We sell switchgear accessories to control-panel builders. They link the supply terminals of neighbouring motor circuit breakers with cut cable loops, which is slow and invites crossed phases, so we want an insulated three-phase comb busbar that feeds two breakers.

1. Volume is 50,000 a year, at a factory cost of no more than €2.50 each.
2. The breakers are 45 mm wide and stand 72 mm apart, centre to centre. The comb must not reach past their outer sides, which are 117 mm apart. Both breakers get L1, L2 and L3 in the same order.
3. Each breaker has three terminals at 14 ±0.3 mm, in insulated chambers 9.5 mm wide and 16 mm deep. The M4 clamp screws are driven from the front, with their axes 10 mm inside the breaker's face. The clamps open to 3.5 mm.
4. A second comb of the same kind must fit under the same screws of a shared breaker, to extend the row.
5. Room outside the breaker: 20 mm from its face, and 13 mm both in front of and behind the middle of the clamp opening.
6. Rating: 690 V, 63 A continuous, 50 Hz, 6 kV impulse, in 40 °C panel air at pollution degree 3. On the comb itself, phases need 5.5 mm clearance and 10 mm creepage (IEC 60947-1).
7. Heat loss at 63 A: 4 W at most.
8. Short circuit: 15 kA prospective, behind a 63 A gG fuse that holds the peak to 6 kA.
9. Fitters push it on and pull it off by hand, supply isolated, with up to 150 N. Fitted, it must be IP20.
10. Insulation: UL 94 V-0.
11. Mass: 60 g at most, as only the terminals carry it.
12. A white field for handwriting, at least 35 × 8 mm, on the front.

We have a toolroom, turning, milling, moulding, presses, wire forming, plastics welding and an assembly line. Suppliers cover plating, extrusion, die casting, printing, converted films and fasteners.

# The design

**Six contacts in one plane, three bars that must cross**

Measured from the middle of the comb, L1 has its contacts at −50 and 22 mm, L2 at −36 and 36, L3 at −22 and 50. Every phase therefore has a leg inside the span of a neighbour, and something has to cross.

My first idea is to stack the three bars one above another in a single plane. It would be thin, but the legs of the lower bars run straight into the upper ones. They would have to step out and back, so the saved depth is lost and the height grows. Three identical flat pieces side by side fail too, because their contacts would stand in three planes while the terminals have one.

So I stand three bars on edge, side by side at 3.2 mm pitch, and bring all the legs up in the rear plane. The rear bar (L2) rises straight, the middle one (L3) cranks back 3.2 mm and the front one (L1) 6.4 mm. The body comes out 11 mm deep and 115.8 mm long.

**How much copper**

Two combs share a clamp that opens to 3.5 mm, so the strip can be 1.75 mm at most. I take 1.5 mm, and two contacts make 3.0 mm.

The spine is 7.5 mm high, which gives 11.25 mm² and 5.6 A/mm² at 63 A. One path has about 0.21 mΩ cold: 0.11 in the spine, the rest in legs and prongs. Warm, the three lose 3 × 63² × 0.21 mΩ × 1.27 = 3.2 W. A spine only 5 mm high would add about 0.8 W and use up the whole 4 W. One 11 mm high would make the body 21.5 mm tall where there is room for 20, and its extra 11 g of copper would take a 50 g comb past the mass limit. Aluminium is cheaper, but with 1.6 times the resistivity the same shape loses 5.1 W. It has to be copper, and the cost aim keeps it bare: ETP strip in temper R290, no plating.

The contact is a fork, so the fitter only loosens the screws. Its width follows from the clearance: 14 mm pitch, less 5.5 mm of air, less 0.33 mm for two neighbours moving towards each other, leaves 8.17 mm, and I take 8.1 mm. The slot is 4.8 mm wide, giving an M4 screw 0.4 mm each way against a pitch error of 0.3 mm. It is 7 mm deep, and the fork stands 14 mm out of the body, 4 mm past the screw's axis.

Below the fork the neck narrows to 5 mm. That leaves 9.0 mm between necks where they leave the plastic. A notch in the surface between them, 1.0 mm deep, adds 1.4 mm of path, which makes 10.4 mm. The notch is at least 1.8 mm wide, since at pollution degree 3 a groove under 1.5 mm doesn't count.

**Bends**

All inside radii are one strip thickness. The front crank turns 90° twice and keeps 1.9 mm of flat between bends. The middle one can't do that, because two such bends use 4.5 mm of offset and it has 3.2, so it turns only 55° each time.

Above the body every neck joggles back another 1.65 mm. This puts the forks' backs 0.1 mm proud of the body, so a second comb, turned round, lies flat on them. It also moves the forks clear behind the necks, which matters for closing the body.

The front conductor has the longest lever when the comb is pushed on, 8.05 mm from leg to fork. If one fork takes all of its 50 N, the leg sees 50 × 8.05 / 1.875 mm³ = 215 MPa, under the strip's 250 MPa yield.

**Keeping three phases apart in 11 mm**

Moulding the plastic straight round the copper would save a piece. But thin bars need pins on both faces to hold them against the melt, and each pin leaves a hole down to live metal. I choose a trough with three slots and a separate closure.

At 6 kA peak, neighbouring bars push with 0.2 × 6² / 3.2 = 2.25 N/mm. A bar clamped only at its ends, 72 mm apart, would see about 350 MPa and yield. The 1.2 mm separators and the outer walls stand close beside the bars along their length and bear that push.

Separators alone don't insulate. Where the front crank passes over the middle spine there is 5.15 mm of air, and a separator can't rise through the crank. So each spine gets 65 mm of bought polyester tape, 16 × 0.1 mm, folded over its top and down both faces. Partitions on the closure hang between neighbouring legs, through slits in the separators and into grooves in the rear wall.

Both mouldings are glass-filled PA6, V-0, bought in a grade with a CTI of 600, which the 10 mm creepage figure presumes.

**Closing it past the forks**

A fork is wider than its neck, so a closed hole that passes the fork would leave too little plastic between phases. The closure's openings narrow from 6.2 to 5.7 mm round the neck and open at the back into an 8.8 mm way for the fork. It drops straight down, and the housing's rear wall shuts the openings. Between the ways, tongues reach through the rear wall and are welded there, so no open seam runs from phase to phase.

Screws have no room, and snaps would leave the seams open. Ultrasonic welding closes them in one stroke, except at the two risers beside the bridge, which only guide the closure, and suits the cost aim.

Two grip recesses, 20 mm long, lie under the front edge. I meant them for pulling off, but they open downwards, which spares the mould slides and leaves a finger nothing to pull on. The front spine sits higher than the others to leave 1 mm of plastic over them.

**Making and assembling**

At 150,000 conductors a year a progressive die is right, followed by tumbling. A U-shaped blank fills only about a third of its rectangle. I accept the scrap, which is sold back, rather than joints between legs and spine in the current path. Housing and closure are injection moulded in two-half tools with 0.5° draft. The writing field is a die-cut polyester label, 42 × 10.5 mm.

The housing stands in a nest, slots up. Each spine is taped. The rear conductor goes in first, then the middle, then the front, whose crank crosses both. Small crush ribs grip the legs, and end stops leave 0.15 mm each way. The closure follows from above and is welded with the horn reaching between the forks. Then come continuity and high-voltage tests, and the label. A second label is packed loose with each comb.

**Check against the brief**

- Volume: suits the press and moulding tools. Cost: not costed, so €2.50 isn't shown and needs quotes before release. Bare copper, tools without slides and one weld serve it; three different conductors and the strip scrap work against it.
- Length: met, also with the 0.4 mm of slot play and 0.15 mm of end play taken up to one side. That allows 117 − 2 × 0.55 = 115.9 mm, and the body has 115.8 mm. One of 116.6 mm would fit only when centred, and reach 0.35 mm past the breaker otherwise. Phase order: met.
- Terminals: met. The forks fit the chambers, 8.1 mm in 9.5 wide and 14 mm in 16 deep, and 0.4 mm of slot play covers 0.3.
- Second comb: met, 3.0 mm in a 3.5 mm clamp, bodies 0.2 mm apart. Forks of two combs clamped off-centre can come within about 5 mm of each other, with the chamber walls between them.
- Room: met, 18 mm of 20 from the face and 11.2 mm of 13 deep with the label.
- Clearance: met between the forks, 5.9 mm centred and 5.57 mm at opposite ends of play, where the drafted end stops leave slightly more than 0.15 mm. Forks 8.2 mm wide would miss there by 0.03 mm. Inside, the 5.15 mm under the front crank misses by 0.35 mm in air, and the 3.9 mm or so from the front spine over the separator to the middle leg misses by 1.6 mm. Both rely on the tape: to be tested. Unless the buyer accepts tape in place of air, the grip recesses must go, so that the front and middle spines can drop to the 1.2 mm floor, which leaves about 5.8 mm.
- Creepage outside: met, 10.4 mm centred and 10.1 mm when two neighbours sit at opposite ends of their play. A notch only 0.8 mm deep would miss there by 0.2 mm. The deeper one leaves 0.8 mm of plastic under it.
- Creepage inside: about 10 mm by estimate, about 9.4 if a tongue fails to fuse. To be tested; the weld is critical. The first figure has no margin and the second is a miss, so the path must be traced on the model and lengthened where it is short.
- 63 A continuous: to be tested. The necks run at 8.4 A/mm² and rely on the terminals for cooling; I expect a rise of about 40 K; the loss sum allows for 50 K. Impulse: to be tested.
- Loss: met by calculation for the copper, 3.2 W. The six contacts aren't in that sum; they may add 0.8 W, or 34 µΩ each, which has to be measured.
- Short circuit: to be tested, and only with the fuse. The housing won't bear an unlimited 15 kA.
- 150 N by hand: the copper holds by calculation if the three phases share the force evenly. Uneven pushing, which could bend a leg, and the weld are to be tested. A front leg yields at 250 × 1.875 / 8.05 = 58 N on one fork, so the worst share must be worked out first, and the crank backed if it is higher. The grip recesses are no use for pulling off on any comb, as they open the way it is pulled. But between the breakers the body ends 18 − 13 = 5 mm short of their faces, and the gap of 72 − 45 = 27 mm lets a finger hook behind it, on a second comb too. That hold is to be tested, and accessories must leave the gap free.
- IP20: to be tested, with all six forks in terminals. The neck passages aren't sealed against fine dust.
- V-0: by grade for the mouldings; the certificate must cover the partitions, under 0.8 mm at their tips. The tape is bought as flame-retardant, not as V-0, so it is to be tested.
- Mass 50 g of 60: met. Writing field: met on a comb fitted label to the front. On a second comb, turned round, that field faces the rear, so the fitter sticks the loose label on the half of the rear wall that stays in view: met there too. A comb between two others shows only 28 mm of wall, too short for the field: missed there, and the model has no field for that case. May its neighbours' labels serve for it?

Length, clearance and creepage pass by 0.1 mm or less, which moulding can use up, so the first housings must be measured for length and end play. Tilt isn't in these sums: each spine can lift 0.2 mm, and only the crush ribs hold its legs upright. Its effect must be calculated, and the forks narrowed if they come nearer than 5.5 mm.

design.py (build123d, millimetres) builds the pieces and their assembly, and ends with product, the parts list, where each made piece names the folder of its shop programs. Its other words: joins: how the copies of a body hold; order: each copy with the way it comes from, and how far; yearly: how many are made in a year; spec: the ratings, loads, sizes and flows of such a product; tools: tool points with their payload.

FILE: design.py
"""Three-phase comb busbar, 63 A, 690 V: two tap-offs of three forks."""
from math import radians, tan

from build123d import *


TAP_PITCH, POLE_PITCH = 72, 14
TAPS = (-TAP_PITCH / 2, TAP_PITCH / 2)
FRONT, MIDDLE, REAR = -1, 0, 1  # the slots
POLE = {FRONT: -POLE_PITCH, REAR: 0, MIDDLE: POLE_PITCH}  # L1, L2, L3
FORKS = [tap + pole for tap in TAPS for pole in POLE.values()]
BETWEEN_FORKS = [tap + side * POLE_PITCH / 2 for tap in TAPS for side in (-1, 1)]

# Housing
LENGTH, DEPTH = 115.8, 11
BLOCK_LENGTH = LENGTH - TAP_PITCH
BRIDGE_LENGTH = TAP_PITCH - BLOCK_LENGTH
BRIDGE_TOP, BLOCK_TOP, LEDGE_TOP = 13, 15.6, 17
LEDGE = 0.9  # thinner than the wall: the weld bead drops past it
CORNER_R, EDGE_R = 0.6, 0.4
RECESS_LENGTH = 20
RECESS_DEPTH, RECESS_HEIGHT, BROW_R = 3.3, 2.3, 1
TREAD_DEPTH, TREAD_HEIGHT = 5.5, 0.9  # the recess's inner step
WALL = 1.2
DRAFT, STEP_DRAFT = 0.5, 4  # degrees
SLOT_PITCH, SEPARATOR_TOP = 3.2, 13.5
RIDGE_HEIGHT, RIDGE_LAND = 0.9, 0.5  # the inner walls' tops are bevelled to lead the conductors in
GROOVE, GROOVE_PLAY = 0.4, 0.05
END_PLAY = 0.15  # each way along the housing
CRUSH, CRUSH_RIB, CRUSH_TOP, CRUSH_LEAD = 0.04, 0.6, 11.5, 20  # bite, half diagonal, level, degrees

# Closure
HOOD_LENGTH, HOOD_SIDE_SLOPE = 36, 3
HOOD_SETBACK, HOOD_LIP = 0.5, 1
COLLAR_TOP, COLLAR_DEPTH = 18, 4.8
NOTCH_PITCH, NOTCH_WIDTH, NOTCH_ANGLE = 13.2, 2.6, 70
POCKET_LENGTH, POCKET_WIDTH, POCKET_DEPTH, POCKET_Y = 2.2, 1.6, 0.4, 2.7
PLAY, CRANK_PLAY = 0.2, 0.4
PASSAGE_WIDTH = 6.2  # at its mouth, from where it narrows
FORK_WAY, FORK_PLAY = 8.8, 0.1  # the closure drops straight past the forks
WELD_BEAD, LEAD_IN = 0.2, 0.3  # shear joint: the bead melts into the walls
DIRECTOR, DIRECTOR_PITCH = 0.3, 3.2  # energy directors
RIB_LENGTH, RIB_THICKNESS, RIB_R = 26, 0.9, 0.2
CORING_DEPTH, CORING_TOP = 6.2, 16.2

# Conductors. The forks are sized for M4 screw-clamp terminals (IEC 60947-1) of 45 mm motor breakers.
COPPER = 1.5
FORK_WIDTH, FORK_SLOT = 8.1, 4.8
FORK_ROOT, FORK_TOP = 25, 32
FORK_BACK = DEPTH / 2 + 0.1  # just proud of the housing: a second comb, turned round, lies flat on the forks
SHOULDER, SHOULDER_RISE = 23.7, 0.6
LEG_WIDTH = 5
TIP_R, SHOULDER_R = 0.8, 0.5
JOGGLE, JOGGLE_ANGLE, JOGGLE_LEVEL = FORK_BACK - COPPER / 2 - SLOT_PITCH, 33, 20.2
SPINE, SPINE_R = 7.5, 0.8  # 11 mm2 for 63 A
BEND_R, CRANK_LEVEL = 1.5, 15.3
CRANK_ANGLE = {FRONT: 90, MIDDLE: 55}
HUMP_WALL = 1  # over a recess
FLOOR = {FRONT: RECESS_HEIGHT + HUMP_WALL, MIDDLE: TREAD_HEIGHT + HUMP_WALL, REAR: WALL}

# Insulating tape, folded over each spine: 10 mm of creepage between phases (690 V, pollution degree 3)
TAPE_LENGTH, TAPE_WIDTH, TAPE = 65, 16, 0.1
RIB_TIP = {slot: floor + SPINE + TAPE + PLAY for slot, floor in FLOOR.items()}

# Label
LABEL_LENGTH, LABEL_HEIGHT, LABEL_LEVEL = 42, 10.5, 8.7
LABEL_RADII = (1.2, 0.5)  # the right end stops short of the housing's corner
LABEL_THICKNESS = 0.1


def run(height, angle):
    return height * tan(radians(angle))


def stepped(inset=0, top=BLOCK_TOP, length=LENGTH, depth=DEPTH):
    """All that lies under the stepped top of blocks and bridge, or an inset below it."""
    with BuildPart() as form:
        with BuildSketch(Plane.XZ):
            Rectangle(length, top - inset, align=(Align.CENTER, Align.MIN))
            with Locations((0, (LEDGE_TOP + BRIDGE_TOP) / 2 - inset)):
                Trapezoid(BRIDGE_LENGTH + 2 * inset, LEDGE_TOP - BRIDGE_TOP, 90 - STEP_DRAFT, rotation=180, mode=Mode.SUBTRACT)
        extrude(amount=depth / 2, both=True)
    return form.part


def room(bead=0):
    # The inside of the housing
    with BuildPart() as inside:
        with BuildSketch(Plane.XY.offset(BLOCK_TOP)):
            RectangleRounded(LENGTH - 2 * (WALL - bead), DEPTH - 2 * (WALL - bead), CORNER_R + bead)
        extrude(amount=WALL - BLOCK_TOP, taper=DRAFT)
    return inside.part


def collars():
    """A hood from the front: notches part its three collars and lengthen the creepage path."""
    with BuildSketch() as outline:
        with Locations((0, (BLOCK_TOP + COLLAR_TOP) / 2)):
            Trapezoid(HOOD_LENGTH, COLLAR_TOP - BLOCK_TOP, 90 - HOOD_SIDE_SLOPE)
        with Locations((0, (LEDGE_TOP + COLLAR_TOP) / 2)), GridLocations(NOTCH_PITCH, 0, 2, 1):
            Trapezoid(NOTCH_WIDTH, COLLAR_TOP - LEDGE_TOP, NOTCH_ANGLE, rotation=180, mode=Mode.SUBTRACT)
    return outline.sketch


def inner_wall(top):
    # The section of a separator or an end stop
    eaves = top - RIDGE_HEIGHT
    side = [(WALL / 2, WALL), (WALL / 2 - run(eaves - WALL, DRAFT), eaves), (RIDGE_LAND / 2, top)]
    with BuildSketch() as section:
        Polygon(*side, *[(-y, z) for y, z in reversed(side)], align=None)
    return section.sketch


def ledge_gaps():
    # The hoods' tongues reach through the ledges, so that no seam runs straight from phase to phase
    with BuildPart() as gaps:
        with BuildSketch(Plane.XY.offset(BLOCK_TOP)):
            with Locations([(x, (DEPTH - WALL) / 2) for x in BETWEEN_FORKS]):
                Rectangle(POLE_PITCH - FORK_WAY + 2 * END_PLAY, 2 * WALL)
        extrude(amount=COLLAR_TOP - BLOCK_TOP, taper=-STEP_DRAFT)
    return gaps.part


def make_housing():
    with BuildPart() as crush_ribs:
        with BuildSketch(Plane.XY.offset(CRUSH_TOP)) as pair:
            with GridLocations(0, COPPER + 2 * (CRUSH_RIB - CRUSH), 1, 2):
                RegularPolygon(CRUSH_RIB, 4)
        extrude(amount=WALL - CRUSH_TOP)
        extrude(pair.sketch, amount=RIDGE_HEIGHT, taper=CRUSH_LEAD)

    with BuildPart() as housing:
        with BuildSketch(Plane.XY.offset(LEDGE_TOP)):
            RectangleRounded(LENGTH, DEPTH, CORNER_R)
        extrude(amount=LEDGE_TOP, both=True, taper=DRAFT)
        outside = housing.part
        add(stepped(top=LEDGE_TOP), mode=Mode.INTERSECT)
        # Only the rear wall rises over the blocks, as a ledge
        with BuildSketch(Plane.XY.offset(BLOCK_TOP)):
            with Locations((0, -LEDGE)):
                Rectangle(LENGTH, DEPTH)
        extrude(amount=LEDGE_TOP - BLOCK_TOP, mode=Mode.SUBTRACT)
        rim = housing.edges().filter_by_position(Axis.Z, BRIDGE_TOP - EDGE_R, LEDGE_TOP).filter_by_position(Axis.Y, -DEPTH, WALL - DEPTH / 2)
        fillet(rim + housing.edges().group_by(Axis.Z)[0], EDGE_R)
        add(room(), mode=Mode.SUBTRACT)

        # The backs of the collars
        with BuildSketch(Plane.XZ.offset(WALL - DEPTH / 2)):
            with Locations([(x, 0) for x in TAPS]):
                add(collars())
        extrude(amount=-WALL)
        add(outside, mode=Mode.INTERSECT)
        add(ledge_gaps(), mode=Mode.SUBTRACT)

        # Two separators, on which the closure's bridge stops as it is welded
        end, step = (LENGTH - WALL) / 2, BRIDGE_LENGTH / 2 + WALL + PLAY
        for start, stop, top in ((-end, -step, SEPARATOR_TOP), (-step, step, BRIDGE_TOP - WALL), (step, end, SEPARATOR_TOP)):
            with BuildSketch(Plane.YZ.offset(start)):
                with GridLocations(SLOT_PITCH, 0, 2, 1):
                    add(inner_wall(top))
            extrude(amount=stop - start)
        # The closure's partitions cross them in slits and end in grooves of the rear wall
        groove = DEPTH / 2 - WALL + GROOVE
        with BuildSketch(Plane.XY.offset(BLOCK_TOP)):
            with Locations([(x, groove) for x in BETWEEN_FORKS]):
                Rectangle(RIB_THICKNESS + 2 * END_PLAY, groove + SLOT_PITCH, align=(Align.CENTER, Align.MAX))
        extrude(amount=RIB_TIP[REAR] - PLAY - BLOCK_TOP, taper=DRAFT, mode=Mode.SUBTRACT)

        # End stops set each conductor on its pole, and crush ribs hold its legs upright
        for slot, pole in POLE.items():
            with BuildSketch(Plane.XZ.offset(-slot * SLOT_PITCH)):
                with Locations((pole, 0)), GridLocations(TAP_PITCH + LEG_WIDTH + 2 * END_PLAY + WALL, 0, 2, 1):
                    add(inner_wall(SEPARATOR_TOP))
            extrude(amount=SLOT_PITCH / 2, both=True)
            with Locations([(tap + pole, slot * SLOT_PITCH) for tap in TAPS]):
                add(crush_ribs.part)

        # The middle and front spines pass over the recesses; a seat bears the front one's right leg
        with BuildSketch(Plane.XY.offset(WALL)):
            Rectangle(LENGTH - WALL, SLOT_PITCH)
        extrude(amount=FLOOR[MIDDLE] - WALL)
        with BuildSketch(Plane.XY.offset(WALL)):
            with Locations([(x, FRONT * SLOT_PITCH) for x in TAPS]):
                Rectangle(RECESS_LENGTH + 2 * HUMP_WALL, SLOT_PITCH)
            with Locations((TAPS[1] + POLE[FRONT], FRONT * SLOT_PITCH)):
                Rectangle(WALL, SLOT_PITCH)
        extrude(amount=FLOOR[FRONT] - WALL, taper=STEP_DRAFT)

        # Stepped grip recesses
        for depth, height in ((RECESS_DEPTH, RECESS_HEIGHT), (TREAD_DEPTH, TREAD_HEIGHT)):
            with BuildSketch():
                with Locations([(x, -DEPTH / 2) for x in TAPS]):
                    RectangleRounded(RECESS_LENGTH, 2 * depth, CORNER_R)
            extrude(amount=height, taper=STEP_DRAFT, mode=Mode.SUBTRACT)
        brows = housing.edges().filter_by(Axis.X).filter_by_position(Axis.Z, RECESS_HEIGHT - PLAY, RECESS_HEIGHT + PLAY)
        fillet(brows.group_by(Axis.Y)[0], BROW_R)
    return housing.part


def hood_cores():
    # The hollows under the hoods: a passage for each neck and a coring under each notch
    under, back = BLOCK_TOP - WALL, DEPTH / 2 - WALL
    reach = COPPER / 2 + CRANK_PLAY
    front, neck, roof = FRONT * SLOT_PITCH - reach, REAR * SLOT_PITCH - reach, CRANK_LEVEL + reach
    with BuildPart() as passage:
        with BuildSketch(Plane.YZ) as section:
            Polygon((front, 0), (back + run(COLLAR_TOP, STEP_DRAFT), 0), (back, COLLAR_TOP),
                    (neck, COLLAR_TOP), (neck, roof), (front, roof), align=None)
            outer, inner = section.vertices().group_by(Axis.Y)[1].sort_by(Axis.X)
            fillet(outer, BEND_R + COPPER + CRANK_PLAY)
            fillet(section.vertices().sort_by_distance(inner)[0], BEND_R - PLAY)
        extrude(amount=PASSAGE_WIDTH, both=True)
        with BuildSketch(Plane.XY.offset(under)):
            Rectangle(PASSAGE_WIDTH, DEPTH)
        extrude(amount=COLLAR_TOP - under, taper=STEP_DRAFT, mode=Mode.INTERSECT)
    with BuildPart() as cores:
        with BuildSketch(Plane.XY.offset(under)):
            with Locations([(x, back - RIB_THICKNESS - CORING_DEPTH / 2) for x in BETWEEN_FORKS]):
                RectangleRounded(POLE_PITCH - PASSAGE_WIDTH - 2 * RIB_THICKNESS, CORING_DEPTH, CORNER_R)
        extrude(amount=CORING_TOP - under, taper=DRAFT)
        fillet(cores.edges().group_by(Axis.Z)[-1], EDGE_R)
        with Locations([(x, 0) for x in FORKS]):
            add(passage.part)
    return cores.part


def make_closure():
    front, back = HOOD_SETBACK - DEPTH / 2, DEPTH / 2
    pilot = DEPTH - 2 * (WALL - WELD_BEAD + LEAD_IN + run(WALL, DRAFT))  # the width under the lead-in
    with BuildPart() as hood:
        with BuildSketch(Plane.YZ):
            Polygon((front, BLOCK_TOP), (back, BLOCK_TOP), (back - run(COLLAR_TOP - BLOCK_TOP, DRAFT), COLLAR_TOP),
                    (back - COLLAR_DEPTH, COLLAR_TOP), (front + run(HOOD_LIP, STEP_DRAFT), BLOCK_TOP + HOOD_LIP), align=None)
        extrude(amount=HOOD_LENGTH / 2, both=True)
        with BuildSketch(Plane.XZ):
            add(collars())
        extrude(amount=DEPTH, both=True, mode=Mode.INTERSECT)

    # A partition hangs between neighbouring legs, down to the three spines
    with BuildPart() as partition:
        with BuildSketch(Plane.XY.offset(CORING_TOP)):
            with Locations((0, -pilot / 2)):
                Rectangle(RIB_THICKNESS, (pilot + DEPTH) / 2 - WALL + GROOVE - GROOVE_PLAY, align=(Align.CENTER, Align.MIN))
        extrude(amount=RIB_TIP[REAR] - CORING_TOP, taper=DRAFT)
        for slot in (FRONT, MIDDLE):
            with Locations((0, slot * SLOT_PITCH + (SLOT_PITCH - RIDGE_LAND) / 2)):
                Box(WALL, DEPTH, RIB_TIP[slot], align=(Align.CENTER, Align.MAX, Align.MIN), mode=Mode.SUBTRACT)

    # The two risers have no bead: they guide the closure in, and its whole rim starts to weld at once
    with BuildPart() as reliefs:
        with GridLocations(BRIDGE_LENGTH + WALL, 0, 2, 1):
            Box(2 * WALL, DEPTH, BLOCK_TOP - WALL, align=(Align.CENTER, Align.CENTER, Align.MIN))
        add(room(), mode=Mode.SUBTRACT)

    with BuildPart() as closure:
        # A stepped strip, flush in the housing's mouth, with its weld bead as moulded
        add(room(WELD_BEAD))
        add(stepped(), mode=Mode.INTERSECT)
        add(stepped(WALL), mode=Mode.SUBTRACT)
        undersides = closure.faces().filter_by(Axis.Z).filter_by(lambda face: face.normal_at().Z < 0).edges()
        chamfer(undersides - undersides.filter_by(Axis.Y).filter_by_position(Axis.X, *TAPS), LEAD_IN)
        add(reliefs.part, mode=Mode.SUBTRACT)
        # A shallow pocket at the foot of each ledge's end
        with BuildSketch(Plane.XY.offset(BLOCK_TOP)):
            with Locations([(x, POCKET_Y) for x in TAPS]), GridLocations(HOOD_LENGTH + POCKET_LENGTH, 0, 2, 1):
                Rectangle(POCKET_LENGTH, POCKET_WIDTH)
        extrude(amount=-POCKET_DEPTH, taper=STEP_DRAFT, mode=Mode.SUBTRACT)
        with Locations([(x, 0) for x in TAPS]):
            add(hood.part)
        add(hood_cores(), mode=Mode.SUBTRACT)
        with Locations([(x, 0) for x in BETWEEN_FORKS]):
            add(partition.part)
        # The ways for the forks leave tongues between them, each welded across the rear rim
        with BuildSketch(Plane.XY.offset(BLOCK_TOP)):
            with Locations([(x, FORK_BACK - COPPER - FORK_PLAY) for x in FORKS]):
                Rectangle(FORK_WAY, DEPTH, align=(Align.CENTER, Align.MIN))
        extrude(amount=COLLAR_TOP - BLOCK_TOP, both=True, taper=-DRAFT, mode=Mode.SUBTRACT)
        with BuildSketch(Plane.XZ.offset(WALL - back)):
            with Locations([(x, BLOCK_TOP) for x in BETWEEN_FORKS]), GridLocations(DIRECTOR_PITCH, 0, 2, 1):
                RegularPolygon(DIRECTOR, 4)
        extrude(amount=PLAY / 2 - WALL)
        # A rib holds each spine down in its slot
        under = BRIDGE_TOP - WALL
        with BuildSketch(Plane.YZ) as ribs:
            with Locations((0, under + WALL / 2)):
                Rectangle(pilot - PLAY, WALL)
            for slot, tip in RIB_TIP.items():
                with Locations((slot * SLOT_PITCH, (under + tip) / 2)):
                    Trapezoid(RIB_THICKNESS, under - tip, 90 - DRAFT, rotation=180)
            fillet(ribs.vertices().group_by(Axis.Y)[-2].sort_by(Axis.X)[1:-1], RIB_R)
        extrude(amount=RIB_LENGTH / 2, both=True)
    return closure.part


def offsets(slot):
    """A conductor's Z bends from the spine up: level of the middle, offset to the rear, angle."""
    crank = [(CRANK_LEVEL, (REAR - slot) * SLOT_PITCH, CRANK_ANGLE[slot])] if slot != REAR else []
    return crank + [(JOGGLE_LEVEL, JOGGLE, JOGGLE_ANGLE)]


def flank():
    """One edge of a fork from the neck to the tip: half width, height."""
    return [(LEG_WIDTH / 2, SHOULDER), (FORK_WIDTH / 2, SHOULDER + SHOULDER_RISE), (FORK_WIDTH / 2, FORK_TOP)]


def conductor(slot):
    side = [(LEG_WIDTH / 2, SPINE)] + flank()
    with BuildSketch() as leg:
        Polygon(*side, *[(-x, z) for x, z in reversed(side)], align=None)
        with Locations((0, FORK_TOP)):
            SlotOverall(2 * (FORK_TOP - FORK_ROOT), FORK_SLOT, rotation=90, mode=Mode.SUBTRACT)
        fillet(leg.vertices().group_by(Axis.Y)[-1], TIP_R)
        fillet(leg.vertices().filter_by_position(Axis.Y, SHOULDER - PLAY, FORK_ROOT - PLAY), SHOULDER_R)

    path, y = [(0, 0)], 0
    for level, shift, angle in offsets(slot):
        rise = run(shift, 90 - angle)
        path += [(y, level - rise / 2), (y + shift, level + rise / 2)]
        y += shift

    with BuildPart() as bar:
        with BuildSketch(Plane.XZ) as outline:
            with Locations((0, FLOOR[slot] + SPINE / 2)):
                Rectangle(TAP_PITCH + LEG_WIDTH, SPINE)
            with Locations([(x, 0) for x in TAPS]):
                add(leg.sketch)
            fillet(outline.vertices().filter_by_position(Axis.Y, 0, BRIDGE_TOP), SPINE_R)
        extrude(amount=DEPTH, both=True)
        with BuildSketch(Plane.YZ):
            with BuildLine():
                FilletPolyline(*path, (y, FORK_TOP + COPPER), radius=BEND_R + COPPER / 2)
                offset(amount=COPPER / 2)
            make_face()
        extrude(amount=TAP_PITCH, both=True, mode=Mode.INTERSECT)
    return bar.part


def make_front_conductor():
    return conductor(FRONT)


def make_middle_conductor():
    return conductor(MIDDLE)


def make_rear_conductor():
    return conductor(REAR)


def make_tape():
    # Its origin is the middle of the spine's upper edge
    skirt = (TAPE_WIDTH - COPPER - TAPE) / 2
    with BuildPart() as tape:
        with BuildSketch(Plane.YZ) as section:
            with Locations((0, (TAPE - skirt) / 2)):
                Rectangle(COPPER + 2 * TAPE, skirt + TAPE)
            fillet(section.vertices().group_by(Axis.Y)[-1], TAPE)
            Rectangle(COPPER, skirt, align=(Align.CENTER, Align.MAX), mode=Mode.SUBTRACT)
        extrude(amount=TAPE_LENGTH / 2, both=True)
    return tape.part


def make_label():
    with BuildPart() as label:
        with BuildSketch() as outline:
            Rectangle(LABEL_LENGTH, LABEL_HEIGHT)
            for end, radius in zip((0, -1), LABEL_RADII):
                fillet(outline.vertices().group_by(Axis.X)[end], radius)
        extrude(amount=LABEL_THICKNESS)
    return label.part


if __name__ == "__main__":
    label_seat = ((LENGTH - LABEL_LENGTH) / 2 - CORNER_R, run(LEDGE_TOP - LABEL_LEVEL, DRAFT) - DEPTH / 2, LABEL_LEVEL)
    assembly = Compound(children=[
        Location((0, 0, 0)) * make_housing(),  # Housing-1
        Location((POLE[FRONT], FRONT * SLOT_PITCH, 0)) * make_front_conductor(),  # Front conductor-1
        Location((POLE[REAR], REAR * SLOT_PITCH, 0)) * make_rear_conductor(),  # Rear conductor-1
        Location((POLE[MIDDLE], MIDDLE * SLOT_PITCH, 0)) * make_middle_conductor(),  # Middle conductor-1
        Location((0, 0, 0)) * make_closure(),  # Closure-1
        Location(label_seat, (90 + DRAFT, 0, 0)) * make_label(),  # Label-1
        *[Location((pole, slot * SLOT_PITCH, FLOOR[slot] + SPINE)) * make_tape() for slot, pole in POLE.items()],  # Tape
    ])

RESIN = "PA6-GF30 V0"
METAL = "copper ETP"  # strip in temper R290, which yields at 250 MPa
FILM = "polyester film"
PHASES = ["Front conductor-1", "Rear conductor-1", "Middle conductor-1"]  # L1, L2, L3
FROM_ABOVE = {"from": [0, 0, 1], "travel": FORK_TOP}

product = {
    "name": "Three-phase comb busbar, 63 A, two tap-offs",
    "yearly": 50000,
    "pieces": {
        "Housing": {"folder": "housing", "material": RESIN, "finish": "black plastic"},
        "Closure": {"folder": "closure", "material": RESIN, "finish": "black plastic"},
        "Front conductor": {"folder": "front_conductor", "material": METAL, "finish": "copper"},
        "Middle conductor": {"folder": "middle_conductor", "material": METAL, "finish": "copper"},
        "Rear conductor": {"folder": "rear_conductor", "material": METAL, "finish": "copper"},
        "Label": {"folder": "label", "material": FILM, "finish": "white plastic"},
        "Tape": {"bought": f"polyester insulating tape {TAPE_WIDTH} x {TAPE}, IEC 60454-3-2, flame-retardant, class B",
                 "material": FILM, "finish": "yellow plastic"},
    },
    "joins": [
        ["Closure-1", "Housing-1", "weld"],  # ultrasonic, in a nest that backs the walls; the neck passages stay unsealed
        ["Label-1", "Housing-1", "glue"],  # self-adhesive, like the tapes; a second label is packed loose with each comb
        *[[f"Tape-{n}", phase, "glue"] for n, phase in enumerate(PHASES, 1)],
    ],
    "order": [
        {"put": ["Housing-1"]},
        *[{"group": f"L{n}", "steps": [{"put": [phase]}, {"put": [f"Tape-{n}"], **FROM_ABOVE}]} for n, phase in enumerate(PHASES, 1)],
        {"put": ["@L2"], **FROM_ABOVE},
        {"put": ["@L3"], **FROM_ABOVE},
        {"put": ["@L1"], **FROM_ABOVE},
        {"put": ["Closure-1"], **FROM_ABOVE},
        {"put": ["Label-1"], "from": [0, -1, 0], "travel": DEPTH},
    ],
    "spec": {
        "size": [LENGTH, DEPTH, FORK_TOP],
        "mates": [[phase, "comb fork", [TAPS[0] + pole, FORK_BACK - COPPER / 2, COLLAR_TOP], [0, 0, 1]]
                  for phase, pole in zip(PHASES, POLE.values())],
        "fork_size": f"for motor breakers: M4, {FORK_WIDTH} wide, slot {FORK_SLOT}, at {POLE_PITCH}; not the modular size at 17.8",
        "swap": {"pull": [0, 0, -1], "grip": "Housing-1", "release": "terminal screws", "live": False, "tools": True},
        "volts": 690, "amps": 63, "hz": 50, "bil_kv": 6, "watts_lost": 3.2, "cooling": "AN", "grams": 50,
        "ka": 15, "backup": "fuse 63 A gG, or a breaker that limits the peak to 6 kA",
        "ip": "IP20",  # only with all six forks in their terminals
        "loads": [{"on": phase, "newtons": 50, "way": [0, 0, way]} for phase in PHASES for way in (-1, 1)],  # pushed on, pulled off
    },
}
